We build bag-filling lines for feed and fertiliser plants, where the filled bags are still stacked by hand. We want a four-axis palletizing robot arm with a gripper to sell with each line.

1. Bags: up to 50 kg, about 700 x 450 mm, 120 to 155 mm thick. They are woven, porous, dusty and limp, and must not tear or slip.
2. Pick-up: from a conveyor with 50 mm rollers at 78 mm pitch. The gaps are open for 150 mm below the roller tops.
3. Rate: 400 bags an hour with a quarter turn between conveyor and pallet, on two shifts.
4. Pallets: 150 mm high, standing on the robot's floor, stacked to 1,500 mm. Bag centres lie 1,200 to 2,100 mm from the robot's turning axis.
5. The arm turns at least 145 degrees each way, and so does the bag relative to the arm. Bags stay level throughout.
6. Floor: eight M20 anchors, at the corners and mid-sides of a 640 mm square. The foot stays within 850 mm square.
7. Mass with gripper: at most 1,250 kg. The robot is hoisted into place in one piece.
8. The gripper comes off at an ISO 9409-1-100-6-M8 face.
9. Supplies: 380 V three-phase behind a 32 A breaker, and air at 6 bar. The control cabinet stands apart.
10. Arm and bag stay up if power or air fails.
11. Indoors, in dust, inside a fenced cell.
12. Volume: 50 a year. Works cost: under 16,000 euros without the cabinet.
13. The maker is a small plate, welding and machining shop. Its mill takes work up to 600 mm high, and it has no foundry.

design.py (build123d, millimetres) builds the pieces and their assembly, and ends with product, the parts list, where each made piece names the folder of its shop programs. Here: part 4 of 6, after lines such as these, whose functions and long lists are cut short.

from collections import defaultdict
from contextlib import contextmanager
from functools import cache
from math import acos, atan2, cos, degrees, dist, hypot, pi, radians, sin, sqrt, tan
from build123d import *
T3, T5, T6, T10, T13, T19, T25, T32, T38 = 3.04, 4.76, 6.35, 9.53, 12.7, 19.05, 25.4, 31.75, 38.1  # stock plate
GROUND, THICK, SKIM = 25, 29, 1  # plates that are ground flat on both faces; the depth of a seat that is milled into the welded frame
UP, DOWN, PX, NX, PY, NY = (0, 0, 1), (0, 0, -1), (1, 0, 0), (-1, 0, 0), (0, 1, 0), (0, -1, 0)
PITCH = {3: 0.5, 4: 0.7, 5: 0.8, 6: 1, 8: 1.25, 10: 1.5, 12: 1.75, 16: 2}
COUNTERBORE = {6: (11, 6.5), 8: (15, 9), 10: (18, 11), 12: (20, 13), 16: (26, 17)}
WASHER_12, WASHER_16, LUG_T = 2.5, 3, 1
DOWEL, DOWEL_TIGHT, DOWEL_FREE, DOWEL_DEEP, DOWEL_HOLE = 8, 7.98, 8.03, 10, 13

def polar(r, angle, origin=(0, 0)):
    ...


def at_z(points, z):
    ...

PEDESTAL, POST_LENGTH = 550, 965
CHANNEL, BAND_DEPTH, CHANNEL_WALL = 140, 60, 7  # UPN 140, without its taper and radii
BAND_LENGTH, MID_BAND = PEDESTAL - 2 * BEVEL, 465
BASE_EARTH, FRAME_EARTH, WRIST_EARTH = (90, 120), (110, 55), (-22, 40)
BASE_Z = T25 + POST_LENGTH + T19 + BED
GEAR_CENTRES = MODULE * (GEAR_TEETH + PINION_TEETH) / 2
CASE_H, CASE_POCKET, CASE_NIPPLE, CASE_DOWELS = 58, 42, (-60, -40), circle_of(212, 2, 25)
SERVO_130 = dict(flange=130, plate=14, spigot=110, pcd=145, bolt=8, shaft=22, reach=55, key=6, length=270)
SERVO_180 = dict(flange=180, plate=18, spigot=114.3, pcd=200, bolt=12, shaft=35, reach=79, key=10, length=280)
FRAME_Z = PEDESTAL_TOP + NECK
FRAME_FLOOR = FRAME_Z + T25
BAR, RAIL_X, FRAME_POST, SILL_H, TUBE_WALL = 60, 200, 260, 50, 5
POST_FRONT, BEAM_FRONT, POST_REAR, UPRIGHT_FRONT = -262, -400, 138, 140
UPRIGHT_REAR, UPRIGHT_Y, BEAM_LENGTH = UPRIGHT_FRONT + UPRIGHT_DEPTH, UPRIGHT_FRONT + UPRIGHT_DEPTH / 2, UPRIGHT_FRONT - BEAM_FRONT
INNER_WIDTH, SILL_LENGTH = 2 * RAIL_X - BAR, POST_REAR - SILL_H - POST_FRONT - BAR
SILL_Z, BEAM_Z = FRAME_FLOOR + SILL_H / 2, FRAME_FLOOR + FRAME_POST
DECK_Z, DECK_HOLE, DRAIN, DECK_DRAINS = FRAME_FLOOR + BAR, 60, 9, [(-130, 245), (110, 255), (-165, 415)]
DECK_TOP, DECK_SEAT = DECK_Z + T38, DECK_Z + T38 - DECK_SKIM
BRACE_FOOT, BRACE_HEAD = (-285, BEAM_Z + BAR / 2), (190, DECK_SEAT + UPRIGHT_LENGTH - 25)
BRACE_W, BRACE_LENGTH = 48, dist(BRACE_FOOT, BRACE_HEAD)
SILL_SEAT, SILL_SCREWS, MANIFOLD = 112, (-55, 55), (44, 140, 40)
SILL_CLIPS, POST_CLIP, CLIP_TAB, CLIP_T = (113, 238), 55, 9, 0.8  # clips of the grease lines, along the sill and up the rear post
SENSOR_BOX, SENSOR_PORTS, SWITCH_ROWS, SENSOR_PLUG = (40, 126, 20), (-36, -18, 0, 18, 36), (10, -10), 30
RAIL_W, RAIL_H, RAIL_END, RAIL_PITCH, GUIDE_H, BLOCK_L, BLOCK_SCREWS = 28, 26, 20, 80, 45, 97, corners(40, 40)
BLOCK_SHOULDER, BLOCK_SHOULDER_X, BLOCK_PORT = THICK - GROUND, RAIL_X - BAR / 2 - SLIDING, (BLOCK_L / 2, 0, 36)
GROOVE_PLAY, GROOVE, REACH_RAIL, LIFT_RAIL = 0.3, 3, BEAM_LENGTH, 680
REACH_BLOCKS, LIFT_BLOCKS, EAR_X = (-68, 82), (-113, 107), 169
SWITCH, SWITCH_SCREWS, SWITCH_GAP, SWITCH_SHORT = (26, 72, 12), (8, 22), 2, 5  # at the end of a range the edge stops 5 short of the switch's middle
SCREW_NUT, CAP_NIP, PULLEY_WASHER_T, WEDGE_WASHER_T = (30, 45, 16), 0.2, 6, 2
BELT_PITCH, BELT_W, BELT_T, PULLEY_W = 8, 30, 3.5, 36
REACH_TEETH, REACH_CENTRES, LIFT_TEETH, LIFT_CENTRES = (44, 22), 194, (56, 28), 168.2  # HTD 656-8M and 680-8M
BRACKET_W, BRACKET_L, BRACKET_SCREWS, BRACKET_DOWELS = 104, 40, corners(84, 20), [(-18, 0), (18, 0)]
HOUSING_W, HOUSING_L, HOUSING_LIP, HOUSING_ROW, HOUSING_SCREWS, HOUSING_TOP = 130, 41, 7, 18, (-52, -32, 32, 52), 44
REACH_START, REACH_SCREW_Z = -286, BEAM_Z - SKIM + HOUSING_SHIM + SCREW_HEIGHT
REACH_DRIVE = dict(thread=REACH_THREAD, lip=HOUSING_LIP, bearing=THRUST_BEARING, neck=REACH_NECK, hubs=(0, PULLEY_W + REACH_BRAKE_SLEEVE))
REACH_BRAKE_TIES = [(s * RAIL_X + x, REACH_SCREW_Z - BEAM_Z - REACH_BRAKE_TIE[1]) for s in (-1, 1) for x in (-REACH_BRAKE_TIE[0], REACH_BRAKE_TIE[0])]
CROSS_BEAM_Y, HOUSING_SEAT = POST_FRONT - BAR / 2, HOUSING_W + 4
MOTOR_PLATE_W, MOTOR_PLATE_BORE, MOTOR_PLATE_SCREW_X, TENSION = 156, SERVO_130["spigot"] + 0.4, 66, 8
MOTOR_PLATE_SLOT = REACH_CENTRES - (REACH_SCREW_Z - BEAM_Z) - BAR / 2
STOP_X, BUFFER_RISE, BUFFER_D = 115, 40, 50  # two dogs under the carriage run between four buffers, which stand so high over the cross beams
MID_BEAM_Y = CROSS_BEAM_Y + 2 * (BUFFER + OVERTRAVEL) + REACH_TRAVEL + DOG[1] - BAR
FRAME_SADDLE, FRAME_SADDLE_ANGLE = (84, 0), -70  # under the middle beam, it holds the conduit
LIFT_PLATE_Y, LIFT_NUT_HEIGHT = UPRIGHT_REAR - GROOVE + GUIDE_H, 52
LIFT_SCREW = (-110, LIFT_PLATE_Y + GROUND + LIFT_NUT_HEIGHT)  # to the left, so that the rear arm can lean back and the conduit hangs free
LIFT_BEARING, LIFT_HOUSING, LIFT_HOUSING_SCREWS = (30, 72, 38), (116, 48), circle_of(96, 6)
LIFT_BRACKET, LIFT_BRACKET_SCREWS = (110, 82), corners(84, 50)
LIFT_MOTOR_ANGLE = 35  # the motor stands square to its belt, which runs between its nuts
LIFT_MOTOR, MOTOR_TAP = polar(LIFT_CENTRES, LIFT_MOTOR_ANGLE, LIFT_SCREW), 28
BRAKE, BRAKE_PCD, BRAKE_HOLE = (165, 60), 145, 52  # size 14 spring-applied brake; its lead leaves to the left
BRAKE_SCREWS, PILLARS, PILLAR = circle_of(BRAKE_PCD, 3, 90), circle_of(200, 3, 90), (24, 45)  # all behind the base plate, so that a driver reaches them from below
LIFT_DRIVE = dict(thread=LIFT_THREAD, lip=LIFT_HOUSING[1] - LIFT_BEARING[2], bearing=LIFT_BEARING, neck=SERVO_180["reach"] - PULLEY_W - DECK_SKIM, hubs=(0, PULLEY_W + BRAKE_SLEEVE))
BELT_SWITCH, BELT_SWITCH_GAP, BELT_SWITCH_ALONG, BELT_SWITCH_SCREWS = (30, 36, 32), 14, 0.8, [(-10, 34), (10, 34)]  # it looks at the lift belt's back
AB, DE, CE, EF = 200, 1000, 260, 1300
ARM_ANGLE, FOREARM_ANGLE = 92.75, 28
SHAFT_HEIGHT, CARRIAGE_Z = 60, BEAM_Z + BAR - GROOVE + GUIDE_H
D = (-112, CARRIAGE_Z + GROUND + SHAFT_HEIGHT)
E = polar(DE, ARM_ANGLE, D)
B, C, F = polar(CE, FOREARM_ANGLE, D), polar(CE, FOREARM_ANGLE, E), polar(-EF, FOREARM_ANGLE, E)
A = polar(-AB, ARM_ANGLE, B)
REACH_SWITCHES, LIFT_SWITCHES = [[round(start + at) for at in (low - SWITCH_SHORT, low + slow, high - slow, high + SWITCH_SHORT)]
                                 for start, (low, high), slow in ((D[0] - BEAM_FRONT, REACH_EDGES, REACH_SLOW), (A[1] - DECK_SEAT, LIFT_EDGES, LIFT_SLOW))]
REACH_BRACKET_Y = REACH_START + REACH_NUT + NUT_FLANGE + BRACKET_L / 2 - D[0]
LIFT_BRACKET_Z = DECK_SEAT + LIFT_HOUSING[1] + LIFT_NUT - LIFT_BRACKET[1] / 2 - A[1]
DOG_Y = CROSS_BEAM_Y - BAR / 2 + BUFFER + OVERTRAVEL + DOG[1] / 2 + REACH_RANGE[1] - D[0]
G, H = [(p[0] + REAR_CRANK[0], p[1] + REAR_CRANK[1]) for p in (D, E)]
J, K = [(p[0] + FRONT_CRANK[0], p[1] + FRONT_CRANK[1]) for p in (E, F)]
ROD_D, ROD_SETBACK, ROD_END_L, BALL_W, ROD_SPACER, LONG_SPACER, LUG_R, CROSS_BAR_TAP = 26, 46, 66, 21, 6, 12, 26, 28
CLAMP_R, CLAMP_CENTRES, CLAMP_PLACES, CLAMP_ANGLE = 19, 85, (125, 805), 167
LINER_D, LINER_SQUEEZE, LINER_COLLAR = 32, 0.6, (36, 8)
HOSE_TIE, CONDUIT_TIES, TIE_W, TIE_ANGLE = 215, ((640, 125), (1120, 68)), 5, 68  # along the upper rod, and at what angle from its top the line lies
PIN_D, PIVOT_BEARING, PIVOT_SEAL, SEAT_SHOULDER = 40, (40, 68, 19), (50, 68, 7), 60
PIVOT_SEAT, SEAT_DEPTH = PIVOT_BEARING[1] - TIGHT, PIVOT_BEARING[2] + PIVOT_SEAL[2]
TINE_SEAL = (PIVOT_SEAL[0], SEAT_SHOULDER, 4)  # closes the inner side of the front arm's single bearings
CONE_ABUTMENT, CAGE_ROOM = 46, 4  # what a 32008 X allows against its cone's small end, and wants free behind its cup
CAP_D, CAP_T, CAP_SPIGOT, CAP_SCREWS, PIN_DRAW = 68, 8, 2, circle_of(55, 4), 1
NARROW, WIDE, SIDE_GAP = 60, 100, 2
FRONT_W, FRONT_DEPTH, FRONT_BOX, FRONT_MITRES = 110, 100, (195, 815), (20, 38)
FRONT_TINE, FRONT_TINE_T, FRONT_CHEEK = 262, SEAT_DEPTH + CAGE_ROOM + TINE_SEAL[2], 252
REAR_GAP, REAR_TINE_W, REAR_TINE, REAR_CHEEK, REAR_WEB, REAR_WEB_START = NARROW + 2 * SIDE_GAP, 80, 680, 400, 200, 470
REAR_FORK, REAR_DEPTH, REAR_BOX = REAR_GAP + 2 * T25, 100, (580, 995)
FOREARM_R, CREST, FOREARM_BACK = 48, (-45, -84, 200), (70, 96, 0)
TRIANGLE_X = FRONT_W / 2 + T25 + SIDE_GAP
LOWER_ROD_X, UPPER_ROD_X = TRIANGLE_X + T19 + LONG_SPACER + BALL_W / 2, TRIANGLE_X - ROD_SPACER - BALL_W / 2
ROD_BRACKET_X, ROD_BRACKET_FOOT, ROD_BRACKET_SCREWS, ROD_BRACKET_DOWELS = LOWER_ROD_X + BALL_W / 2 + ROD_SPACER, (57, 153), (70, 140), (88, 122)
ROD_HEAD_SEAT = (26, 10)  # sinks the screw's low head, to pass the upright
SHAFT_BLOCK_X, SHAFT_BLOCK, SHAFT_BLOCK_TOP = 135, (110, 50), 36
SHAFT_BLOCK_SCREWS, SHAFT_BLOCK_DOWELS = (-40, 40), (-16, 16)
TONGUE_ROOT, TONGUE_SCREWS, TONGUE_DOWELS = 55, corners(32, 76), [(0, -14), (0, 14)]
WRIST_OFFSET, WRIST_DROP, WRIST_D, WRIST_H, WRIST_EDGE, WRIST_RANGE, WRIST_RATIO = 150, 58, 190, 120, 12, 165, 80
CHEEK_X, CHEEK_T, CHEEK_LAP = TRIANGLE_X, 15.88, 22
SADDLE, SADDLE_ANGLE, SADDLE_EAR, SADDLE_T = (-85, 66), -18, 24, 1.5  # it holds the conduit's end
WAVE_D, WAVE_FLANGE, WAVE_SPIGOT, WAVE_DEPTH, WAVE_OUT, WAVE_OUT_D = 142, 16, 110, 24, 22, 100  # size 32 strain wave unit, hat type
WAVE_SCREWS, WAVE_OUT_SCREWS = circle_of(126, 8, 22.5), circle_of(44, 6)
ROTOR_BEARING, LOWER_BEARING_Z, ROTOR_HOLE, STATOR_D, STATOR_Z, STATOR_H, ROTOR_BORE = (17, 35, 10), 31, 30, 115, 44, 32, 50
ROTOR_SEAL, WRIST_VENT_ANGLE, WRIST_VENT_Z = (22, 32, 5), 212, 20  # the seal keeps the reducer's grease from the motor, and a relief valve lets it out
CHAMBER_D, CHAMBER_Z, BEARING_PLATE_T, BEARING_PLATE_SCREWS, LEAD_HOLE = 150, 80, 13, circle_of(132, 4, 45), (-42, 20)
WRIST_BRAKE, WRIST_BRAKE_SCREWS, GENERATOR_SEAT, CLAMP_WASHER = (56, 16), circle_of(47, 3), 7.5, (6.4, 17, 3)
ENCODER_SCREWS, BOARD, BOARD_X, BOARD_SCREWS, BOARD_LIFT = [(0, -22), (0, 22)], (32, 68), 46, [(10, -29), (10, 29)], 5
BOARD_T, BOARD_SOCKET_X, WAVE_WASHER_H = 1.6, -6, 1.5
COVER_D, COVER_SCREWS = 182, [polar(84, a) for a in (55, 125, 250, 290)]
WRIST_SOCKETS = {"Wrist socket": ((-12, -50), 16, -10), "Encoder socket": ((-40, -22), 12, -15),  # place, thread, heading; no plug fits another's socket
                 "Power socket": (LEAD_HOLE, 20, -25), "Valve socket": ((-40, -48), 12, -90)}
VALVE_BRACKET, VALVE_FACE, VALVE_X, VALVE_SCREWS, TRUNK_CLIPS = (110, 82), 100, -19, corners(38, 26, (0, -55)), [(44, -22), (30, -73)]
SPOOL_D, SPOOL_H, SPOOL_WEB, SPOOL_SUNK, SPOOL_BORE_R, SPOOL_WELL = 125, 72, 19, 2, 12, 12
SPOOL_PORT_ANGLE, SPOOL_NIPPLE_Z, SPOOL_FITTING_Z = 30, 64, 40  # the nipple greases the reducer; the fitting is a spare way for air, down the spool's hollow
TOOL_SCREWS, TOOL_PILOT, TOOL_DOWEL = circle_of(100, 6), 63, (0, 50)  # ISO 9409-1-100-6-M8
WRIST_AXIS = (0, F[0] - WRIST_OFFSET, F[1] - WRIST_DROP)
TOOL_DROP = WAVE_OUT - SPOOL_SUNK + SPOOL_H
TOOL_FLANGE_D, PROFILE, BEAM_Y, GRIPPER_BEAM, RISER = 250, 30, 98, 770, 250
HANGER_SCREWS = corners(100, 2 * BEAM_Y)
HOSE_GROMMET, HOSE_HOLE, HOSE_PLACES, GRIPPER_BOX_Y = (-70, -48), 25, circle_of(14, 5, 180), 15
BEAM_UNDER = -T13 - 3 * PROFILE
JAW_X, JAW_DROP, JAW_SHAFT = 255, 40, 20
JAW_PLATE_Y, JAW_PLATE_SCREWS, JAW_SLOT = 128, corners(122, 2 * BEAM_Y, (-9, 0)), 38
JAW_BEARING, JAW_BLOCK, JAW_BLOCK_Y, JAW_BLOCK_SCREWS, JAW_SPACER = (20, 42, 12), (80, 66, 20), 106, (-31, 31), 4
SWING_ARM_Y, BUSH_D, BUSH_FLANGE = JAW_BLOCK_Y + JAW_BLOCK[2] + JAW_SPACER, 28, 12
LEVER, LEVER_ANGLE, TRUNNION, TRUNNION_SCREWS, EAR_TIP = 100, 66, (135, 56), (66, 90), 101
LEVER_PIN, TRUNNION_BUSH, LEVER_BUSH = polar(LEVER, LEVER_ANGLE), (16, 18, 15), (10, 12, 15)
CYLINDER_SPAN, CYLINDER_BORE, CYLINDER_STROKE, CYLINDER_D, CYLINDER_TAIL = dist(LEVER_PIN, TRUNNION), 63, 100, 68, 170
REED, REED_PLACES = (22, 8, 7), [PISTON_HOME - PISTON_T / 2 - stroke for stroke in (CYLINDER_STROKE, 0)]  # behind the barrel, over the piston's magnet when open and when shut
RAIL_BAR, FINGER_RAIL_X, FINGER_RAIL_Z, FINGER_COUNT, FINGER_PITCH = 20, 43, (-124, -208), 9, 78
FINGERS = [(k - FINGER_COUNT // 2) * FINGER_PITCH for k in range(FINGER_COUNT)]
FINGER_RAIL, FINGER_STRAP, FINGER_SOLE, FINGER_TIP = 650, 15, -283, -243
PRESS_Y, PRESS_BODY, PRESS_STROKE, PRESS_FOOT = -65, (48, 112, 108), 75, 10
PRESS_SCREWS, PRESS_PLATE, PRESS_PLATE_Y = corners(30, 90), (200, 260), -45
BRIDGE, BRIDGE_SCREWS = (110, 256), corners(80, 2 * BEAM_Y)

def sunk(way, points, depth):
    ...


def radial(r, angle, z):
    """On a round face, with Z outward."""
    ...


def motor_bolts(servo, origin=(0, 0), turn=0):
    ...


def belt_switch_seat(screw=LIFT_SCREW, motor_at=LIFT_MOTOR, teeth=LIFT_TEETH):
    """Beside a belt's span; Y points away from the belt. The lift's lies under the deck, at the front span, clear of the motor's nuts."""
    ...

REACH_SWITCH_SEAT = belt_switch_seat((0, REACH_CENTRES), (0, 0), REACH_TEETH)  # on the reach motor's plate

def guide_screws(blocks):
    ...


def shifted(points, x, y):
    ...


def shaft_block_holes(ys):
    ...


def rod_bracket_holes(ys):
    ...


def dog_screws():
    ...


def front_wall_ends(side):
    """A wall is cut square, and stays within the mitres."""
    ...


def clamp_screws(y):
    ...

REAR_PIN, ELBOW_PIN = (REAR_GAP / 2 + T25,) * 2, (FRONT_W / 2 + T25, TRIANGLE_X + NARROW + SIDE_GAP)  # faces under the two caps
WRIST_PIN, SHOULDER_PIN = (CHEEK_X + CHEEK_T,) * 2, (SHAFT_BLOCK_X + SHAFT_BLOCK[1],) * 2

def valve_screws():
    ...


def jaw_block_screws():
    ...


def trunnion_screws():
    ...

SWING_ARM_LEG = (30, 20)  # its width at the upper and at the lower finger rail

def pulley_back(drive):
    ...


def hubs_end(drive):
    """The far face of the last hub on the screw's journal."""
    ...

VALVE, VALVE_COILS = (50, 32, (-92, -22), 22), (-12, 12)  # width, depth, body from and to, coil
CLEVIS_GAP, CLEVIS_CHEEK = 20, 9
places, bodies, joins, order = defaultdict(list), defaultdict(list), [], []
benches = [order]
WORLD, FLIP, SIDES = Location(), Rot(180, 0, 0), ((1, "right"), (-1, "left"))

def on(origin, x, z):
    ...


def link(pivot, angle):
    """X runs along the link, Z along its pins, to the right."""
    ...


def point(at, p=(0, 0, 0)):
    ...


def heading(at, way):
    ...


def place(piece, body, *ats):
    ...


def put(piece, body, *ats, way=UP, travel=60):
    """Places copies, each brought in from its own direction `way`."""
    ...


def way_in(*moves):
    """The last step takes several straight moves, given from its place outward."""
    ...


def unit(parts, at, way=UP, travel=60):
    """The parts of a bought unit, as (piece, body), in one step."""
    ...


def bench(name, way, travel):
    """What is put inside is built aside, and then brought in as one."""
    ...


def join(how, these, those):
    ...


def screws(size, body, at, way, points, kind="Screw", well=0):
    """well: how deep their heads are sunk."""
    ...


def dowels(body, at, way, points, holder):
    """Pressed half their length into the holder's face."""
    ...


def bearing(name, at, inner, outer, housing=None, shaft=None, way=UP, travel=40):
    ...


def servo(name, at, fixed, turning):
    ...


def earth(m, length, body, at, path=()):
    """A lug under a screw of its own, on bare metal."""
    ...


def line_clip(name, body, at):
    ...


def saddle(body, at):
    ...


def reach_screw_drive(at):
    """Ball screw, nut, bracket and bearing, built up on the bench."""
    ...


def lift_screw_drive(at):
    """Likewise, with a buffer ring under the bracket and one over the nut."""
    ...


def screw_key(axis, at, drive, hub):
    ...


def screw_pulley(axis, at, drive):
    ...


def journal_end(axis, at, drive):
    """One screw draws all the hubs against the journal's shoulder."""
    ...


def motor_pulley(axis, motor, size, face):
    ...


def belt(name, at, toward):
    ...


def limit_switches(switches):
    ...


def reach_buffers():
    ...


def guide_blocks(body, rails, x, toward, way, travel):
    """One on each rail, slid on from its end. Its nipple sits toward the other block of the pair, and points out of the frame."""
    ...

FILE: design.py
def assemble_reach():
    limit_switches(SWITCHES[:4])
    put("Housing shim", "frame", Pos(0, REACH_START - HOUSING_ROW, BEAM_Z - SKIM))
    with bench("reach screw drive", UP, 130):
        reach_screw_drive(REACH_SCREW)
    screws("M12x80", "frame", REACH_SCREW, NY, [(x, BEAM_Z - BAR - REACH_SCREW_Z, -HOUSING_ROW) for x in HOUSING_SCREWS])  # drawn tight with the carriage on; they hold 39 kN by friction
    reach_buffers()
    screw_pulley("reach", REACH_SCREW, REACH_DRIVE)
    for y, toward in zip(REACH_BLOCKS[::-1], (-1, 1)):
        guide_blocks("reach carriage", BEAMS, D[0] + y - BEAM_FRONT, toward, NX, 450)
    with bench("reach carriage", UP, 100):
        put("Reach carriage", "reach carriage", REACH_CARRIAGE)
        with bench("rod bracket", UP, 30):
            at = link(D, 0) * Pos(0, 0, ROD_BRACKET_X)
            dowels("reach carriage", at, NY, [(x, -SHAFT_HEIGHT, T19 / 2) for x in ROD_BRACKET_DOWELS], put("Rod bracket", "reach carriage", at))
        screws("M10x35", "reach carriage", REACH_CARRIAGE, DOWN, at_z(rod_bracket_holes(ROD_BRACKET_SCREWS), COUNTERBORE[10][1] - BLOCK_SHOULDER))
        put("Stop dog", "reach carriage", *[REACH_CARRIAGE * Pos(x, DOG_Y, -BLOCK_SHOULDER) for x in (-STOP_X, STOP_X)], way=DOWN)
        screws("M12x35", "reach carriage", REACH_CARRIAGE, UP, at_z(dog_screws(), GROUND - COUNTERBORE[12][1]))
    screws("M8x25", "reach carriage", REACH_CARRIAGE, UP, at_z(guide_screws(REACH_BLOCKS), GROUND - COUNTERBORE[8][1]))
    screws("M10x35", "reach carriage", REACH_CARRIAGE, UP, at_z(shifted(BRACKET_SCREWS, 0, REACH_BRACKET_Y), GROUND - COUNTERBORE[10][1]))
    with bench("reach motor", NY, 300):  # last, because it covers the heads of the housing's screws
        servo("Reach motor", REACH_MOTOR, "frame", "reach rotor")
        put("Motor plate", "frame", REACH_MOTOR, travel=70)
        screws("M8x22", "frame", REACH_MOTOR, DOWN, at_z(motor_bolts(SERVO_130), -SERVO_130["plate"]))
        motor_pulley("reach", REACH_MOTOR, SERVO_130, POST_FRONT - BAR - REACH_START - pulley_back(REACH_DRIVE) + PULLEY_W)
    slots = [(s * MOTOR_PLATE_SCREW_X, MOTOR_PLATE_SLOT, T19) for s in (-1, 1)]
    put("Washer M8", "frame", *[REACH_MOTOR * Pos(*p) for p in slots], travel=10)
    screws("M8x35", "frame", REACH_MOTOR, UP, sunk(UP, slots, -1.6))
    belt("Reach belt", REACH_SCREW * Pos(0, 0, pulley_back(REACH_DRIVE) - PULLEY_W / 2), -90)
    put("Belt switch", "frame", REACH_BELT_SWITCH_PLACE, way=DOWN, travel=40)
    screws("M4x40", "frame", REACH_BELT_SWITCH_PLACE, DOWN, at_z(BELT_SWITCH_SCREWS, -BELT_SWITCH[2]))
    plate = REACH_BRAKE * Pos(0, 0, -T13)  # like the lift's, this brake sits on the screw itself
    put("Reach brake plate", "frame", plate)
    screws("M10x30", "frame", plate, UP, at_z(REACH_BRAKE_TIES, T13))  # drawn tight once the brake is centred on its hub
    put("Reach brake sleeve", "reach screw", REACH_BRAKE * FLIP, way=DOWN, travel=75)
    screw_key("reach", REACH_SCREW, REACH_DRIVE, 1)
    unit([("Screw brake stator", "frame"), ("Screw brake rotor", "reach screw")], REACH_BRAKE, travel=40)
    screws("M8x70", "frame", REACH_BRAKE, UP, at_z(BRAKE_SCREWS, BRAKE[1]))
    journal_end("reach", REACH_SCREW, REACH_DRIVE)


def assemble_lift():
    with bench("lift screw drive", UP, 180):
        lift_screw_drive(LIFT_SCREW_PLACE)
    screws("M10x45", "frame", Pos(*LIFT_SCREW, DECK_Z), DOWN, at_z(LIFT_HOUSING_SCREWS, COUNTERBORE[10][1]))  # drawn tight with the carriage on, at the foot of its travel
    way_in((0, 0, -200), (0, 300, 0))
    put("Lift carriage", "lift carriage", LIFT_CARRIAGE)
    way_in((0, -12, 0), (0, 0, 600))
    screws("M12x30", "lift carriage", LIFT_CARRIAGE, UP, at_z(shifted(LIFT_BRACKET_SCREWS, LIFT_SCREW[0], LIFT_BRACKET_Z), GROUND - COUNTERBORE[12][1]), well=COUNTERBORE[12][1])
    for z, toward in zip(LIFT_BLOCKS, (1, -1)):
        guide_blocks("lift carriage", UPRIGHTS, A[1] + z - DECK_SEAT, toward, PX, 580)
    screws("M8x25", "lift carriage", LIFT_CARRIAGE, DOWN, at_z(guide_screws(LIFT_BLOCKS), COUNTERBORE[8][1]))
    screw_pulley("lift", LIFT_SCREW_PLACE, LIFT_DRIVE)
    limit_switches(SWITCHES[4:])


def assemble_lift_motor():
    with bench("lift motor", UP, 110):
        servo("Lift motor", LIFT_MOTOR_PLACE, "frame", "lift rotor")
        motor_pulley("lift", LIFT_MOTOR_PLACE, SERVO_180, SERVO_180["reach"])
        put("Motor washer", "lift rotor", LIFT_MOTOR_PLACE * Pos(0, 0, SERVO_180["reach"]), travel=10)
        screws("M12x30", "lift rotor", LIFT_MOTOR_PLACE, UP, [(0, 0, SERVO_180["reach"] + PULLEY_WASHER_T)])
    screws("M12x75", "frame", LIFT_MOTOR_PLACE, DOWN, at_z(motor_bolts(SERVO_180), -SERVO_180["plate"]))
    for piece, z in (("Washer M12", T38), ("Nut M12", T38 + WASHER_12)):
        put(piece, "frame", *[LIFT_MOTOR_PLACE * Pos(*p, z) for p in motor_bolts(SERVO_180)])
        way_in((0, 0, -80), (0, 300, 0))
    belt("Lift belt", Pos(*point(LIFT_SCREW_PLACE, (0, 0, pulley_back(LIFT_DRIVE) - PULLEY_W / 2))), LIFT_MOTOR_ANGLE)


def assemble_screw_brake():
    """It sits on the screw itself, and so holds the arm if the belt or a pulley fails."""
    plate = Pos(*LIFT_SCREW, DECK_Z - PILLAR[1] - T13)
    with bench("brake plate", DOWN, 90):
        put("Brake plate", "frame", plate)
        put("Brake pillar", "frame", *[plate * Pos(*p, T13) for p in PILLARS])
    screws("M10x75", "frame", plate, DOWN, at_z(PILLARS, 0))
    put("Brake sleeve", "lift screw", plate, way=DOWN, travel=60)
    screw_key("lift", LIFT_SCREW_PLACE, LIFT_DRIVE, 1)
    unit([("Screw brake stator", "frame"), ("Screw brake rotor", "lift screw")], BRAKE_PLACE, travel=40)
    screws("M8x70", "frame", plate, DOWN, at_z(BRAKE_SCREWS, -BRAKE[1]))
    journal_end("lift", LIFT_SCREW_PLACE, LIFT_DRIVE)


def assemble_braces():
    slope = degrees(atan2(BRACE_HEAD[1] - BRACE_FOOT[1], BRACE_HEAD[0] - BRACE_FOOT[0]))
    for side in (WORLD, FLIP):
        at = link(BRACE_FOOT, slope) * side * Pos(0, 0, RAIL_X + BAR / 2)
        put("Washer M12", "frame", at, at * Pos(BRACE_LENGTH, 0), travel=10)
        put("Brace", "frame", at * Pos(0, 0, WASHER_12))
        screws("M12x35", "frame", at, UP, [(x, 0, WASHER_12 + T13) for x in (0, BRACE_LENGTH)], "Bolt")


def taper_bearing(at, member, pin_body, housing):
    """Bearing and seal in a seat whose shoulder is at z = 0."""
    bearing("Pivot bearing", at, pin_body, member, housing)
    join("press", put("Pivot seal", member, at * Pos(0, 0, PIVOT_BEARING[2]), travel=20), housing)


def pivot_bearings(at, width, member, pin_body, housing, spacer_name=None):
    """Two bearings back to back in a hub, and the spacers that the seals run on."""
    shoulder = width / 2 - SEAT_DEPTH
    taper_bearing(at * Pos(0, 0, shoulder), member, pin_body, housing)
    put("Wide inner spacer" if width == WIDE else "Narrow inner spacer", pin_body, at * Pos(0, 0, -shoulder), way=DOWN, travel=width)
    taper_bearing(at * FLIP * Pos(0, 0, shoulder), member, pin_body, housing)
    if spacer_name:
        put(spacer_name, pin_body, *[at * side * Pos(0, 0, width / 2 - PIVOT_SEAL[2]) for side in (WORLD, FLIP)], travel=20)


def pivot_pin(piece, at, body, faces):
    """The lock cap, on the +Z side, keeps the pin from turning; the end cap draws the stack together, with 40 N m on its screw."""
    lock, end = at * Pos(0, 0, faces[0]), at * FLIP * Pos(0, 0, faces[1])
    put(piece, body, lock * FLIP * Pos(0, 0, CAP_SPIGOT), way=DOWN, travel=sum(faces) + 10)
    put("Lock cap", body, lock, travel=15)
    screws("M5x16", body, lock, UP, at_z(CAP_SCREWS, CAP_T))
    put("End cap", body, end, travel=15)
    for cap in (lock, end):
        screws("M10x30", body, cap, UP, [(0, 0, CAP_T)])


def both(at, z):
    return [at * side * Pos(0, 0, z) for side in (WORLD, FLIP)]


def along_link(at, x):
    """For a piece set across a link: its Z runs along the link from x, and its X toward the link's Y."""
    return at * on((x, 0, 0), PY, PX)


def walls(at, x, inside):
    """For the two plates that close a link's box, so far from its middle: X runs along the link from x, and Z outward."""
    return [at * on((x, s * inside, 0), PX, (0, s, 0)) for s in (1, -1)]


def assemble_arms():
    rear_top, front_top, shoulder = REAR_ARM * Pos(AB + DE, 0) * Rot(0, 0, 180), FRONT_ARM * Pos(DE, 0) * Rot(0, 0, 180), link(D, 0)
    with bench("arms", UP, 200):
        tines = put("Rear arm tine", "rear arm", *both(REAR_ARM, REAR_GAP / 2))
        join("weld", put("Rear arm web", "rear arm", *walls(REAR_ARM, REAR_WEB_START, REAR_TINE_W / 2 - T6)), tines)
        with bench("rear arm head", heading(REAR_ARM, PX), 220):
            cheeks = put("Rear arm cheek", "rear arm", *both(rear_top, REAR_GAP / 2))
            join("weld", put("Rear arm web", "rear arm", *walls(REAR_ARM, REAR_BOX[1] - REAR_WEB, REAR_TINE_W / 2 - T6)), cheeks)
        sides = put("Rear arm side", "rear arm", *both(REAR_ARM * Pos(REAR_BOX[0], 0), REAR_FORK / 2))
        join("weld", put("Rear arm wall", "rear arm", *walls(REAR_ARM, REAR_BOX[0], REAR_DEPTH / 2 - T5)), sides)
        for side, tine, cheek in zip(sides, tines, cheeks):
            join("weld", [side], [tine, cheek])
        with bench("tongue", PY, 120):
            tongue = put("Tongue", "lift carriage", link(A, 0))
            pivot_bearings(link(A, 0), NARROW, "lift carriage", "rear arm", tongue, "Narrow spacer")
        pivot_pin("Rear arm pin", REAR_ARM, "rear arm", REAR_PIN)
        with bench("short link", NY, 120):
            short = put("Short link", "short link", link(D, FOREARM_ANGLE))
            pivot_bearings(link(B, 0), NARROW, "short link", "rear arm", short, "Narrow spacer")
            pivot_bearings(shoulder, NARROW, "short link", "reach carriage", short)
        pivot_pin("Rear arm pin", REAR_ARM * Pos(AB, 0), "rear arm", REAR_PIN)
        with bench("front arm", NY, 150):
            sides = put("Front arm side", "front arm", FRONT_ARM * Pos(0, 0, FRONT_W / 2 - T6)) + put("Front arm side", "front arm", FRONT_ARM * Pos(0, 0, -FRONT_W / 2), way=DOWN)
            plates = [put(name, "front arm", walls(FRONT_ARM, front_wall_ends(side)[0], FRONT_DEPTH / 2 - T6)[side < 0])[0] for name, side in (("Front arm face", 1), ("Front arm back", -1))]
            plates += put("Front arm lid", "front arm", along_link(FRONT_ARM, FRONT_BOX[0]) * Rot(0, FRONT_MITRES[0], 0) * FLIP)
            plates += put("Front arm crown", "front arm", along_link(FRONT_ARM, FRONT_BOX[1]) * Rot(0, FRONT_MITRES[1], 0))
            join("weld", plates, sides)
            tines = put("Front arm tine", "front arm", *both(FRONT_ARM, FRONT_W / 2))
            for side, tine, cheek in zip(sides, tines, put("Front arm cheek", "front arm", *both(front_top, FRONT_W / 2))):
                join("weld", [tine, cheek], [side])
        for tine, seat, side in zip(tines, both(shoulder, FRONT_W / 2 + FRONT_TINE_T - SEAT_DEPTH), (WORLD, Rot(0, 180, 0))):
            put("Link spacer", "reach carriage", shoulder * side * Pos(0, 0, NARROW / 2 - PIVOT_SEAL[2]), travel=80)
            join("press", put("Tine seal", "front arm", seat * Pos(0, 0, -TINE_SEAL[2] - CAGE_ROOM), travel=40), [tine])
            taper_bearing(seat, "front arm", "reach carriage", [tine])
            put("Shoulder spacer", "reach carriage", seat * Pos(0, 0, PIVOT_BEARING[2]), travel=20)
            at = shoulder * side * Pos(0, 0, SHAFT_BLOCK_X)
            dowels("reach carriage", at, NY, [(x, -SHAFT_HEIGHT, SHAFT_BLOCK[1] / 2) for x in SHAFT_BLOCK_DOWELS], put("Shaft block", "reach carriage", at))
        pivot_pin("Shoulder shaft", shoulder, "reach carriage", SHOULDER_PIN)
    screws("M12x120", "reach carriage", REACH_CARRIAGE, UP, at_z(shaft_block_holes(SHAFT_BLOCK_SCREWS), GROUND + SHAFT_HEIGHT + SHAFT_BLOCK_TOP))
    driven = put("Dowel", "lift carriage", *[LIFT_CARRIAGE * Pos(*p, GROUND - DOWEL_DEEP) for p in TONGUE_DOWELS], way=DOWN, travel=40)
    join("press", driven, tongue)
    screws("M12x30", "lift carriage", LIFT_CARRIAGE, DOWN, at_z(TONGUE_SCREWS, COUNTERBORE[12][1]))


def assemble_forearm():
    with bench("forearm", UP, 200):
        bottom = put("Forearm bottom", "forearm", FOREARM * on((0, -FOREARM_R, 0), PX, PY))
        bulkhead = put("Forearm bulkhead", "forearm", FOREARM * on((FOREARM_BACK[0] - T25, 0, 0), PY, PX))
        sides = put("Forearm side", "forearm", FOREARM * Pos(0, 0, WIDE / 2 - T6)) + put("Forearm side", "forearm", FOREARM * Pos(0, 0, -WIDE / 2), way=DOWN)
        top = put("Forearm top", "forearm", FOREARM, way=PY)
        bosses = put("Forearm boss", "forearm", FOREARM, FOREARM * Pos(-EF, 0), travel=110)
        tail = put("Forearm tail", "forearm", FOREARM, way=PX)
        join("weld", bottom + bulkhead + top + bosses, sides)
        join("weld", tail + bottom, bulkhead)
        pivot_bearings(link(C, 0), NARROW, "forearm", "rear arm", tail, "Narrow spacer")
        pivot_bearings(link(E, 0), WIDE, "forearm", "front arm", bosses[:1], "Elbow spacer")
        pivot_bearings(link(F, 0), WIDE, "forearm", "wrist", bosses[1:], "Wrist spacer")
    pivot_pin("Rear arm pin", REAR_ARM * Pos(AB + DE, 0), "rear arm", REAR_PIN)
    hub_at = link(E, 0) * Pos(0, 0, TRIANGLE_X + NARROW / 2)
    with bench("triangle", PX, 60):
        plate = put("Triangle", "triangle", link(E, 0) * Pos(0, 0, TRIANGLE_X))
        hub = put("Triangle hub", "triangle", hub_at)
        join("weld", hub, plate)
        pivot_bearings(hub_at, NARROW, "triangle", "front arm", hub, "Narrow spacer")
    pivot_pin("Elbow pin", FRONT_ARM * Pos(DE, 0) * FLIP, "front arm", ELBOW_PIN)


def assemble_wrist():
    pivot, deck, lid = link(F, 0), WRIST * Pos(0, 0, CHAMBER_Z + BEARING_PLATE_T), WRIST * Pos(0, 0, WRIST_H + T3)
    with bench("wrist", NY, 150):
        body = put("Wrist body", "wrist", WRIST)
        join("weld", put("Wrist cheek", "wrist", pivot * Pos(0, 0, CHEEK_X)) + put("Wrist cheek", "wrist", pivot * Pos(0, 0, -CHEEK_X - CHEEK_T), way=DOWN), body)
        join("glue", put("Wrist stator", "wrist", WRIST * Pos(0, 0, STATOR_Z), travel=90), body)
        with bench("wrist rotor", UP, 120):
            shaft = put("Rotor shaft", "wrist rotor", WRIST)
            join("glue", put("Wrist rotor", "wrist rotor", WRIST * Pos(0, 0, STATOR_Z + 3), travel=80), shaft)
            locating = bearing("Rotor bearing", WRIST * Pos(0, 0, LOWER_BEARING_Z), "wrist rotor", "wrist", shaft=shaft, way=DOWN)
            bearing("Rotor bearing", WRIST * Pos(0, 0, CHAMBER_Z), "wrist rotor", "wrist", shaft=shaft)
        join("glue", locating[1:], body)  # bonded, the lower bearing takes the wave generator's thrust both ways
        put("Wave washer", "wrist", WRIST * Pos(0, 0, CHAMBER_Z + ROTOR_BEARING[2]))
        put("Bearing plate", "wrist", WRIST * Pos(0, 0, CHAMBER_Z))
        screws("M5x20", "wrist", deck, UP, at_z(BEARING_PLATE_SCREWS, 0))
        earth(4, 8, "wrist", EARTHS["wrist"])
        join("glue", unit([("Wrist brake stator", "wrist"), ("Wrist brake rotor", "wrist rotor")], deck, travel=40)[1:], shaft)
        back = deck * Pos(0, 0, WRIST_BRAKE[1])
        screws("M3x25", "wrist", back, UP, at_z(WRIST_BRAKE_SCREWS, 0))
        join("glue", put("Encoder disc", "wrist rotor", back * Pos(0, 0, 1), travel=30), shaft)
        put("Encoder head", "wrist", back, travel=40)
        screws("M3x8", "wrist", back, UP, at_z(ENCODER_SCREWS, 2))
        put("Board spacer", "wrist", *[deck * Pos(*p) for p in shifted(BOARD_SCREWS, BOARD_X, 0)], travel=40)
        put("Valve board", "wrist", deck * Pos(BOARD_X, 0, BOARD_LIFT), travel=40)
        screws("M3x12", "wrist", deck, UP, at_z(shifted(BOARD_SCREWS, BOARD_X, 0), BOARD_LIFT + BOARD_T))
        with bench("wrist cover", UP, 140):
            put("Wrist cover", "wrist", WRIST * Pos(0, 0, WRIST_H))
            for name, at in SOCKETS.items():
                put(name, "wrist", at, travel=20)
                put(SOCKET_NUTS[WRIST_SOCKETS[name][1]], "wrist", at * Pos(0, 0, -T3) * FLIP, travel=10)
        put("Valve bracket", "wrist", VALVE_PLACE, way=NY)
        screws("M5x12", "wrist", lid, UP, at_z(COVER_SCREWS[:2], 0))
        screws("M5x16", "wrist", lid, UP, at_z(COVER_SCREWS[2:], T3))
        for at in TRUNK_CLIP_PLACES:
            line_clip("Cable clip", "wrist", at)
        put("Valve block", "wrist", VALVES, way=NY)
        screws("M3x35", "wrist", VALVE_PLACE, NY, sunk(NY, valve_screws(), -VALVE[1]))
        join("press", put("Rotor seal", "wrist", WRIST * Pos(0, 0, WAVE_DEPTH), way=DOWN), body)
        put("Relief valve", "wrist", WRIST * radial(WRIST_D / 2, WRIST_VENT_ANGLE, WRIST_VENT_Z), travel=15)
        unit([("Wave reducer case", "wrist"), ("Wave reducer output", "gripper"), ("Wave generator", "wrist rotor")], WRIST, DOWN)
        put("Clamp washer", "wrist rotor", WRIST * Pos(0, 0, GENERATOR_SEAT) * FLIP, travel=40)
        screws("M6x16", "wrist rotor", WRIST, DOWN, [(0, 0, GENERATOR_SEAT - CLAMP_WASHER[2])])
        screws("M6x20", "wrist", WRIST, DOWN, at_z(WAVE_SCREWS, COUNTERBORE[6][1] - WAVE_FLANGE))
        spool = put("Spool", "gripper", TOOL, way=DOWN)
        screws("M8x30", "gripper", WRIST, DOWN, at_z(WAVE_OUT_SCREWS, -WAVE_OUT - SPOOL_WEB))
        for name, z in (("Grease nipple", SPOOL_NIPPLE_Z), ("Air fitting", SPOOL_FITTING_Z)):
            put(name, "gripper", TOOL * radial(SPOOL_D / 2, SPOOL_PORT_ANGLE, z), travel=15)
        dowels("gripper", TOOL, DOWN, [(*TOOL_DOWEL, 0)], spool)
    pivot_pin("Wrist pin", pivot, "wrist", WRIST_PIN)


def conduit_clamp(x):
    return along_link(LOWER_ROD, ROD_SETBACK + x) * Rot(0, 0, CLAMP_ANGLE)


def tied_on(ties, holder):
    join("tie", ties, holder)
    benches[-1].append({"put": ties, "in_place": "tied"})


def roll_stop(body, face):
    """With its spacer, between a rod end and the face that will carry it, at z = 0."""
    for piece in ("Rod spacer", "Roll stop"):
        put(piece, body, face * FLIP, way=DOWN, travel=20)

def levelling_rod(name, at, centres, ends, clamps=()):
    """Half a turn of a rod end sets the length by 1, and the flange's tilt by 0.3 degrees."""
    body = name.lower()
    put(name, body, along_link(at, ROD_SETBACK))
    for x in clamps:
        clamp = conduit_clamp(x)
        put("Conduit clamp", body, clamp, way=PY, travel=30)
        liner = put("Clamp liner", body, clamp * Pos(CLAMP_CENTRES, 0), way=NY, travel=30)
        put("Clamp cap", body, clamp * Pos(0, 0, T19) * FLIP, way=PY, travel=30)
        screws("M6x30", body, clamp, NY, clamp_screws(COUNTERBORE[6][1] - CLAMP_R))  # at 5 N m they squeeze the rod with 3.5 kN
        tied_on(place("Liner tie", body, clamp * Pos(CLAMP_CENTRES, 0, T19 + LINER_COLLAR[1] / 2)), liner)
    for end, holder in zip((at, at * Pos(centres, 0) * Rot(0, 0, 180)), ends):
        with bench(f"{body} end on {holder}", heading(end, NX), 30):
            unit([("Rod end housing", body), ("Rod end ball", holder)], end)
            put("Lock nut M16", body, along_link(end, ROD_SETBACK - 8), travel=35)


def assemble_rods():
    foot = link(G, 0) * Pos(0, 0, ROD_BRACKET_X)
    with bench("lower rod", PY, 100):
        levelling_rod("Lower rod", LOWER_ROD, DE, ("reach carriage", "triangle"), CLAMP_PLACES)
        roll_stop("reach carriage", foot)
    with bench("upper rod", UP, 100):
        levelling_rod("Upper rod", UPPER_ROD, EF, ("wrist", "triangle"))
        roll_stop("triangle", link(J, 0) * Pos(0, 0, TRIANGLE_X))
    put("Rod end screw", "reach carriage", foot * Pos(0, 0, T19 - ROD_HEAD_SEAT[1]))
    put("Nut M16", "reach carriage", foot * FLIP * Pos(0, 0, ROD_SPACER + BALL_W))
    way_in((-22, 0, 0), (0, -50, 120), (400, 0, 0))
    put("Long rod spacer", "triangle", link(H, 0) * Pos(0, 0, TRIANGLE_X + T19), way=PX, travel=50)
    screws("M16x50", "triangle", link(H, 0), UP, [(0, 0, LOWER_ROD_X + BALL_W / 2)])
    screws("M16x45", "triangle", link(J, 0), DOWN, [(0, 0, UPPER_ROD_X - BALL_W / 2)])
    lugs = link(K, 0)
    put("Rod spacer", "wrist", lugs * Pos(0, 0, CHEEK_X - ROD_SPACER), way=PY, travel=50)
    put("Cross bar", "wrist", lugs * Pos(0, 0, -CHEEK_X), way=PY)
    screws("M16x65", "wrist", lugs, UP, [(0, 0, CHEEK_X + CHEEK_T)])
    screws("M16x40", "wrist", lugs, DOWN, [(0, 0, -CHEEK_X - CHEEK_T)])
    saddle("wrist", SADDLE_PLACE)
    ties = place("Conduit tie", "upper rod", *[along_link(UPPER_ROD, x) * Rot(0, 0, angle - TIE_ANGLE) for x, angle in CONDUIT_TIES])
    tied_on(ties + place("Hose tie", "upper rod", along_link(UPPER_ROD, HOSE_TIE)), ["Upper rod-1"])


def t_nuts(at, way, points):
    """Slid in from the nearer end of the beam, the inner ones first."""
    for x, y, z in sorted(points, key=lambda p: abs(p[0])):
        put("T-nut", "gripper", at * on((x, y, z), PX if x > 0 else NX, way), way=PX, travel=GRIPPER_BEAM / 2 + 20 - abs(x))


def assemble_jaw(side, name):
    """A jaw's own frame has X outward, Y up and Z along its shaft."""
    at, jaw = JAWS[side], f"{name} jaw"
    plate = at * on((0, JAW_DROP, 0), PX, PY)
    ends = [at, at * FLIP]
    with bench(jaw, DOWN, 60):
        shaft = put("Jaw shaft", jaw, at)
        lever = put("Jaw lever", jaw, at * Rot(0, 0, LEVER_ANGLE), travel=200)
        join("press", put("Lever bush", jaw, at * Pos(*LEVER_PIN, -LEVER_BUSH[2] / 2), travel=25), lever)
        join("press", put("Locking bush", jaw, at * Pos(0, 0, T19 / 2), travel=200), lever + shaft)  # it slides on loose, and its six screws then wedge it tight
        for end, upright in zip(ends, (at, at * Rot(0, 180, 0))):
            with bench(f"{jaw} bearing {len(places['Jaw bearing block'])}", heading(end, UP), 80):
                housing = put("Jaw bearing block", "gripper", upright * Pos(0, 0, JAW_BLOCK_Y))
                rings = bearing("Jaw bearing", end * Pos(0, 0, JAW_BLOCK_Y + JAW_BLOCK[2] - JAW_BEARING[2]), jaw, "gripper", housing)
            join("glue", rings[:1], shaft)  # a retaining compound that a puller breaks: a loose ring would fret on the rocking shaft
            put("Jaw spacer", jaw, end * Pos(0, 0, SWING_ARM_Y - JAW_SPACER))
            outward = heading(end, UP)[1] * heading(at, UP)[1]
            arm = put("Swing arm", jaw, at * Pos(0, 0, outward * (SWING_ARM_Y + T19 / 2)), way=(0, 0, outward))
            join("press", put("Locking bush", jaw, end * Pos(0, 0, SWING_ARM_Y + T19)), arm + shaft)  # wedged by its screws too
        barrel = unit([("Jaw cylinder", f"{name} cylinder"), ("Jaw piston", f"{name} piston")], CYLINDERS[side], PX, 60)[:1]
        reeds, bands = put("Reed switch", f"{name} cylinder", *REEDS[side], way=PY, travel=20), place("Reed band", f"{name} cylinder", *REEDS[side])
        for reed, strap in zip(reeds, bands):
            join("tie", [strap], barrel + [reed])
        benches[-1].append({"put": bands, "in_place": "tied"})
        put("Clevis screw", f"{name} piston", CYLINDERS[side] * Pos(-CYLINDER_SPAN, 0, CLEVIS_GAP / 2 + CLEVIS_CHEEK), travel=45)
        for s in (-1, 1):
            seat = at * Pos(0, 0, s * (JAW_SLOT + T19 / 2))
            with bench(f"{name} trunnion {len(places['Trunnion block'])}", heading(at, (0, 0, s)), 25):
                holder = put("Trunnion block", "gripper", seat)
                join("press", put("Trunnion bush", "gripper", seat * Pos(*TRUNNION, -TRUNNION_BUSH[2] / 2), travel=25), holder)
        put("Jaw plate", "gripper", plate)
        screws("M6x20", "gripper", plate, UP, at_z(jaw_block_screws(), T13 - COUNTERBORE[6][1]))
        screws("M8x25", "gripper", plate, UP, at_z(trunnion_screws(), T13))
    screws("M8x20", "gripper", plate, DOWN, at_z(JAW_PLATE_SCREWS, 0))


def assemble_rake(side, name):
    at, jaw = JAWS[side], f"{name} jaw"
    with bench(f"{name} rake", DOWN, 140):
        rails = [at * on((FINGER_RAIL_X - RAIL_BAR, z, 0), UP, PX) for z in FINGER_RAIL_Z]
        put("Finger rail", jaw, *rails)
        put("Finger", jaw, *[at * Pos(0, 0, y) for y in FINGERS], way=NX)
        screws("M6x30", jaw, at, NX, [(FINGER_RAIL_X - RAIL_BAR - FINGER_STRAP, z, y) for z in FINGER_RAIL_Z for y in FINGERS], "Button screw")
    for z, leg in zip(FINGER_RAIL_Z, SWING_ARM_LEG):
        screws(f"M8x{leg + 15}", jaw, at, PX, [(FINGER_RAIL_X + leg, z, s * (SWING_ARM_Y + T19 / 2)) for s in (-1, 1)], "Button screw")


def assemble_gripper():
    with bench("gripper", DOWN, 40):
        put("Gripper beam", "gripper", *[TOOL * Pos(0, s * BEAM_Y, BEAM_UNDER + PROFILE) for s in (-1, 1)])
        t_nuts(TOOL, UP, at_z(HANGER_SCREWS, -T13 - PROFILE))
        t_nuts(TOOL, DOWN, at_z(BRIDGE_SCREWS + [(s * (JAW_X + x), y) for s in (-1, 1) for x, y in JAW_PLATE_SCREWS], BEAM_UNDER))
        put("Riser", "gripper", *[TOOL * Pos(0, s * BEAM_Y, -T13 - PROFILE / 2) for s in (-1, 1)])
        join("clamp", put("Tie mount", "gripper", TOOL * on((0, -BEAM_Y - PROFILE / 2, -T13 - PROFILE / 2), PX, NY), way=PX, travel=RISER / 2 + 20), ["Riser-1"])
        join("press", put("Tool flange", "gripper", TOOL), put("Hose grommet", "gripper", TOOL * Pos(*HOSE_GROMMET), travel=20))
        screws("M8x50", "gripper", TOOL, UP, at_z(HANGER_SCREWS, 0))
        for side, name in SIDES:
            assemble_jaw(side, name)
    screws("M8x25", "gripper", TOOL, DOWN, at_z(TOOL_SCREWS, -T13))
    bridge, foot = TOOL * Pos(0, 0, BEAM_UNDER - T13), PRESS * Pos(0, 0, -PRESS_BODY[2] - PRESS_STROKE - 1 - PRESS_FOOT - T6)
    with bench("press", DOWN, 140):
        put("Press bridge", "gripper", bridge)
        unit([("Press cylinder", "gripper"), ("Press piston", "press")], PRESS, DOWN)
        screws("M6x16", "gripper", PRESS, UP, at_z(PRESS_SCREWS, T13 - COUNTERBORE[6][1]))
        put("Sensor box", "gripper", GRIPPER_BOX)
        screws("M5x30", "gripper", GRIPPER_BOX, UP, [(0, y, SENSOR_BOX[2]) for y in SILL_SCREWS])
    screws("M8x20", "gripper", bridge, DOWN, at_z(BRIDGE_SCREWS, 0))
    join("glue", put("Pressure plate", "press", foot, way=DOWN), put("Press pad", "press", foot, way=DOWN))
    screws("M6x16", "press", foot, DOWN, at_z(PRESS_SCREWS, 0), "Button screw")
    for side, name in SIDES:
        assemble_rake(side, name)


PANEL = on((0, PEDESTAL / 2, T25 + (CHANNEL / 2 + MID_BAND) / 2), NX, PY)
WAIST_MOTOR, FRAME = Pos(0, GEAR_CENTRES, BASE_Z - CASE_H), Pos(0, 0, FRAME_Z)
BEAMS = {s: on((s * RAIL_X, BEAM_FRONT, BEAM_Z + BAR - GROOVE), PY, UP) for s in (-1, 1)}
UPRIGHTS = {s: on((s * RAIL_X, UPRIGHT_REAR - GROOVE, DECK_SEAT), UP, PY) for s in (-1, 1)}
FRONT_BEAM, MIDDLE_BEAM = Pos(0, CROSS_BEAM_Y, BEAM_Z), Pos(0, MID_BEAM_Y, BEAM_Z)
FRAME_SADDLE_PLACE = MIDDLE_BEAM * Pos(*FRAME_SADDLE, -BAR) * Rot(0, 0, FRAME_SADDLE_ANGLE) * Rot(0, 180, 0)
SILLS = {s: on((s * RAIL_X, POST_FRONT + BAR + (s > 0) * SILL_LENGTH, SILL_Z), (s, 0, 0), (0, -s, 0)) for s in (-1, 1)}
SENSOR_PLACE, MANIFOLD_PLACE = [Pos(*point(SILLS[s], (0, SILL_H / 2, SILL_SEAT))) for s in (-1, 1)]
GREASE_CLIPS = [on(p, PY, PX) for p in [point(SILLS[1], (BAR / 2, 0, z)) for z in SILL_CLIPS[::-1]] + [(RAIL_X + BAR / 2, POST_REAR - SILL_H / 2, FRAME_FLOOR + POST_CLIP)]]
SWITCHES = [BEAMS[-1] * on((x, -BAR / 2 - T3, GUIDE_H - BLOCK_SHOULDER - SWITCH_GAP), PX, NY) for x in REACH_SWITCHES] + [UPRIGHTS[-1] * on((x, BAR / 2 + T3, GUIDE_H - SWITCH_GAP), NX, PY) for x in LIFT_SWITCHES]
REACH_SCREW, LIFT_SCREW_PLACE = on((0, REACH_START, REACH_SCREW_Z), NX, PY), on((*LIFT_SCREW, DECK_SEAT + LIFT_HOUSING[1]), NX, UP)
REACH_MOTOR, LIFT_MOTOR_PLACE = on((0, POST_FRONT - BAR, REACH_SCREW_Z - REACH_CENTRES), PX, NY), on((*LIFT_MOTOR, DECK_TOP), polar(1, LIFT_MOTOR_ANGLE + 90), DOWN)
BELT_SWITCH_PLACE, BRAKE_PLACE = Pos(0, 0, DECK_Z) * belt_switch_seat(), LIFT_SCREW_PLACE * Pos(0, 0, hubs_end(LIFT_DRIVE) + PULLEY_W) * FLIP
REACH_BELT_SWITCH_PLACE, REACH_BRAKE = REACH_MOTOR * Pos(0, 0, T19) * REACH_SWITCH_SEAT * Rot(0, 180, 0), REACH_SCREW * Pos(0, 0, hubs_end(REACH_DRIVE) + PULLEY_W) * FLIP
REACH_CARRIAGE, LIFT_CARRIAGE = Pos(0, D[0], CARRIAGE_Z), on((0, LIFT_PLATE_Y + GROUND, A[1]), PX, NY)
REAR_ARM, FRONT_ARM, FOREARM, LOWER_ROD = link(A, ARM_ANGLE), link(D, ARM_ANGLE), link(E, FOREARM_ANGLE), link(G, ARM_ANGLE) * Pos(0, 0, LOWER_ROD_X)
UPPER_ROD, WRIST = link(K, FOREARM_ANGLE) * Pos(0, 0, UPPER_ROD_X), Pos(*WRIST_AXIS)
SADDLE_PLACE = link(F, 0) * Pos(*SADDLE, CHEEK_X + CHEEK_T) * Rot(0, 0, SADDLE_ANGLE)
VALVE_PLACE, TOOL = WRIST * Pos(0, 0, WRIST_H + T3), WRIST * Pos(0, 0, -TOOL_DROP)
VALVES, GEAR_CASE = VALVE_PLACE * Pos(VALVE_X, -VALVE_FACE), Pos(0, 0, BASE_Z - CASE_H)
TRUNK_CLIP_PLACES = [VALVE_PLACE * on((x, -VALVE_FACE, z), along, NY) for (x, z), along in zip(TRUNK_CLIPS, (PX, DOWN))]
EARTHS = {"base": Pos(*BASE_EARTH, T25) * Rot(0, 0, -90), "frame": Pos(*FRAME_EARTH, FRAME_FLOOR) * Rot(0, 0, 180), "wrist": WRIST * Pos(*WRIST_EARTH, CHAMBER_Z + BEARING_PLATE_T) * Rot(0, 0, 180)}
SOCKETS = {name: VALVE_PLACE * Pos(*spot) * Rot(0, 0, angle) for name, (spot, _, angle) in WRIST_SOCKETS.items()}
SOCKET_NUTS = {12: "Small socket nut", 16: "Socket nut", 20: "Power socket nut"}
JAWS = {s: TOOL * on((s * JAW_X, 0, BEAM_UNDER - T13 - JAW_DROP), (s, 0, 0), (0, -s, 0)) for s in (-1, 1)}
CYLINDERS = {s: JAWS[s] * Pos(*TRUNNION) * Rot(0, 0, degrees(atan2(TRUNNION[1] - LEVER_PIN[1], TRUNNION[0] - LEVER_PIN[0]))) for s in (-1, 1)}
REEDS = {s: [along_link(CYLINDERS[s], x) * Rot(0, 0, -90 - 45 * s) for x in REED_PLACES] for s in (-1, 1)}
PRESS, GRIPPER_BOX = TOOL * Pos(0, PRESS_Y, BEAM_UNDER - T13), TOOL * Pos(0, GRIPPER_BOX_Y, BEAM_UNDER) * Rot(0, 0, 180)


# ---------------------------------------------------------------- Catalogue

BLACK, YELLOW, RED, ZINC, BLACKENED, ANODISED = "#131313 paint", "#eadf94 paint", "#a8222c paint", "zinc steel", "blackened steel", "aluminium"
RUBBER, AIR_BLUE = "black rubber", "#2a86d0 plastic"
S235, S355, C45, CRMO, SHAFT, AL, STRONG_AL, EXTRUDED = "mild steel S235", "structural steel S355", "steel C45", "alloy steel 42CrMo4", "hardened shaft steel", "aluminium 6061-T6", "aluminium 7075-T6", "aluminium 6063-T6"
ACETAL = "acetal (POM)"
MADE = {
    (S235, BLACK): "Floor plate, Core, Corner post, Post rib, Band, Rear band, Top band, Top flange, Base plate, Connector panel, Frame plate, Front post, Rear post, Front sill, Side sill, "
                   "Rear beam, Brace, Motor plate, Lower rod, Upper rod",
    (S355, BLACK): "Left beam, Right beam, Left upright, Right upright, Upright stub, Front beam, Middle beam, Deck, Stop block, Reach carriage, Lift carriage, Rod bracket, Tongue, Short link, "
                   "Triangle, Triangle hub, Finger",
    (S355, YELLOW): "Front arm side, Front arm face, Front arm back, Front arm lid, Front arm crown, Front arm tine, Front arm cheek, Rear arm side, Rear arm wall, Rear arm web, Rear arm tine, "
                    "Rear arm cheek, Forearm side, Forearm top, Forearm bottom, Forearm bulkhead, Forearm tail, Forearm boss, Wrist body, Wrist cheek",
    (S355, BLACKENED): "Stop post, Brake plate, Reach brake plate",
    (S235, YELLOW): "Conduit clamp, Clamp cap, Wrist cover",
    (S235, ZINC): "Valve bracket, Switch pad",
    (S235, BLACKENED): "Housing shim",
    (ACETAL, "black plastic"): "Roll stop",
    (C45, BLACKENED): "Thrust housing, Housing cap, End plate, Stop dog, Nut bracket, Lift housing, Lift bracket, Strike ring, Stop collar, Brake pillar, Brake sleeve, Reach brake sleeve, Cable tube, Pulley washer, "
                      "Motor washer, Shaft block, Rod spacer, Long rod spacer, Cross bar, Narrow inner spacer, Wide inner spacer, Narrow spacer, Elbow spacer, Wrist spacer, Link spacer, "
                      "Shoulder spacer, Jaw spacer, Jaw lever",
    (C45, ZINC): "Lock cap, End cap, Spool",
    (CRMO, "steel"): "Waist gear, Waist pinion, Rotor shaft, Jaw shaft",
    (SHAFT, "steel"): "Rear arm pin, Elbow pin, Wrist pin, Shoulder shaft",
    (AL, ANODISED): "Gear case, Bearing plate, Tool flange, Jaw plate, Jaw bearing block, Trunnion block, Finger rail, Press bridge, Pressure plate",
    (STRONG_AL, RED): "Swing arm",
    (EXTRUDED, ANODISED): "Gripper beam, Riser",
    ("FR4", "green plastic"): "Valve board",
}


def threads(way, points, m, depth, male=False, pitch=None):
    return [{"male": male, "d": m, "pitch": pitch or PITCH[m], "from": list(a), "to": list(b)} for a, b in zip(points, sunk(way, points, depth))]


def bought(name, finish, grams, tapped_holes=(), material="steel"):
    return {"bought": name, "finish": finish, "material": material, "grams": grams, **({"threads": list(tapped_holes)} if tapped_holes else {})}
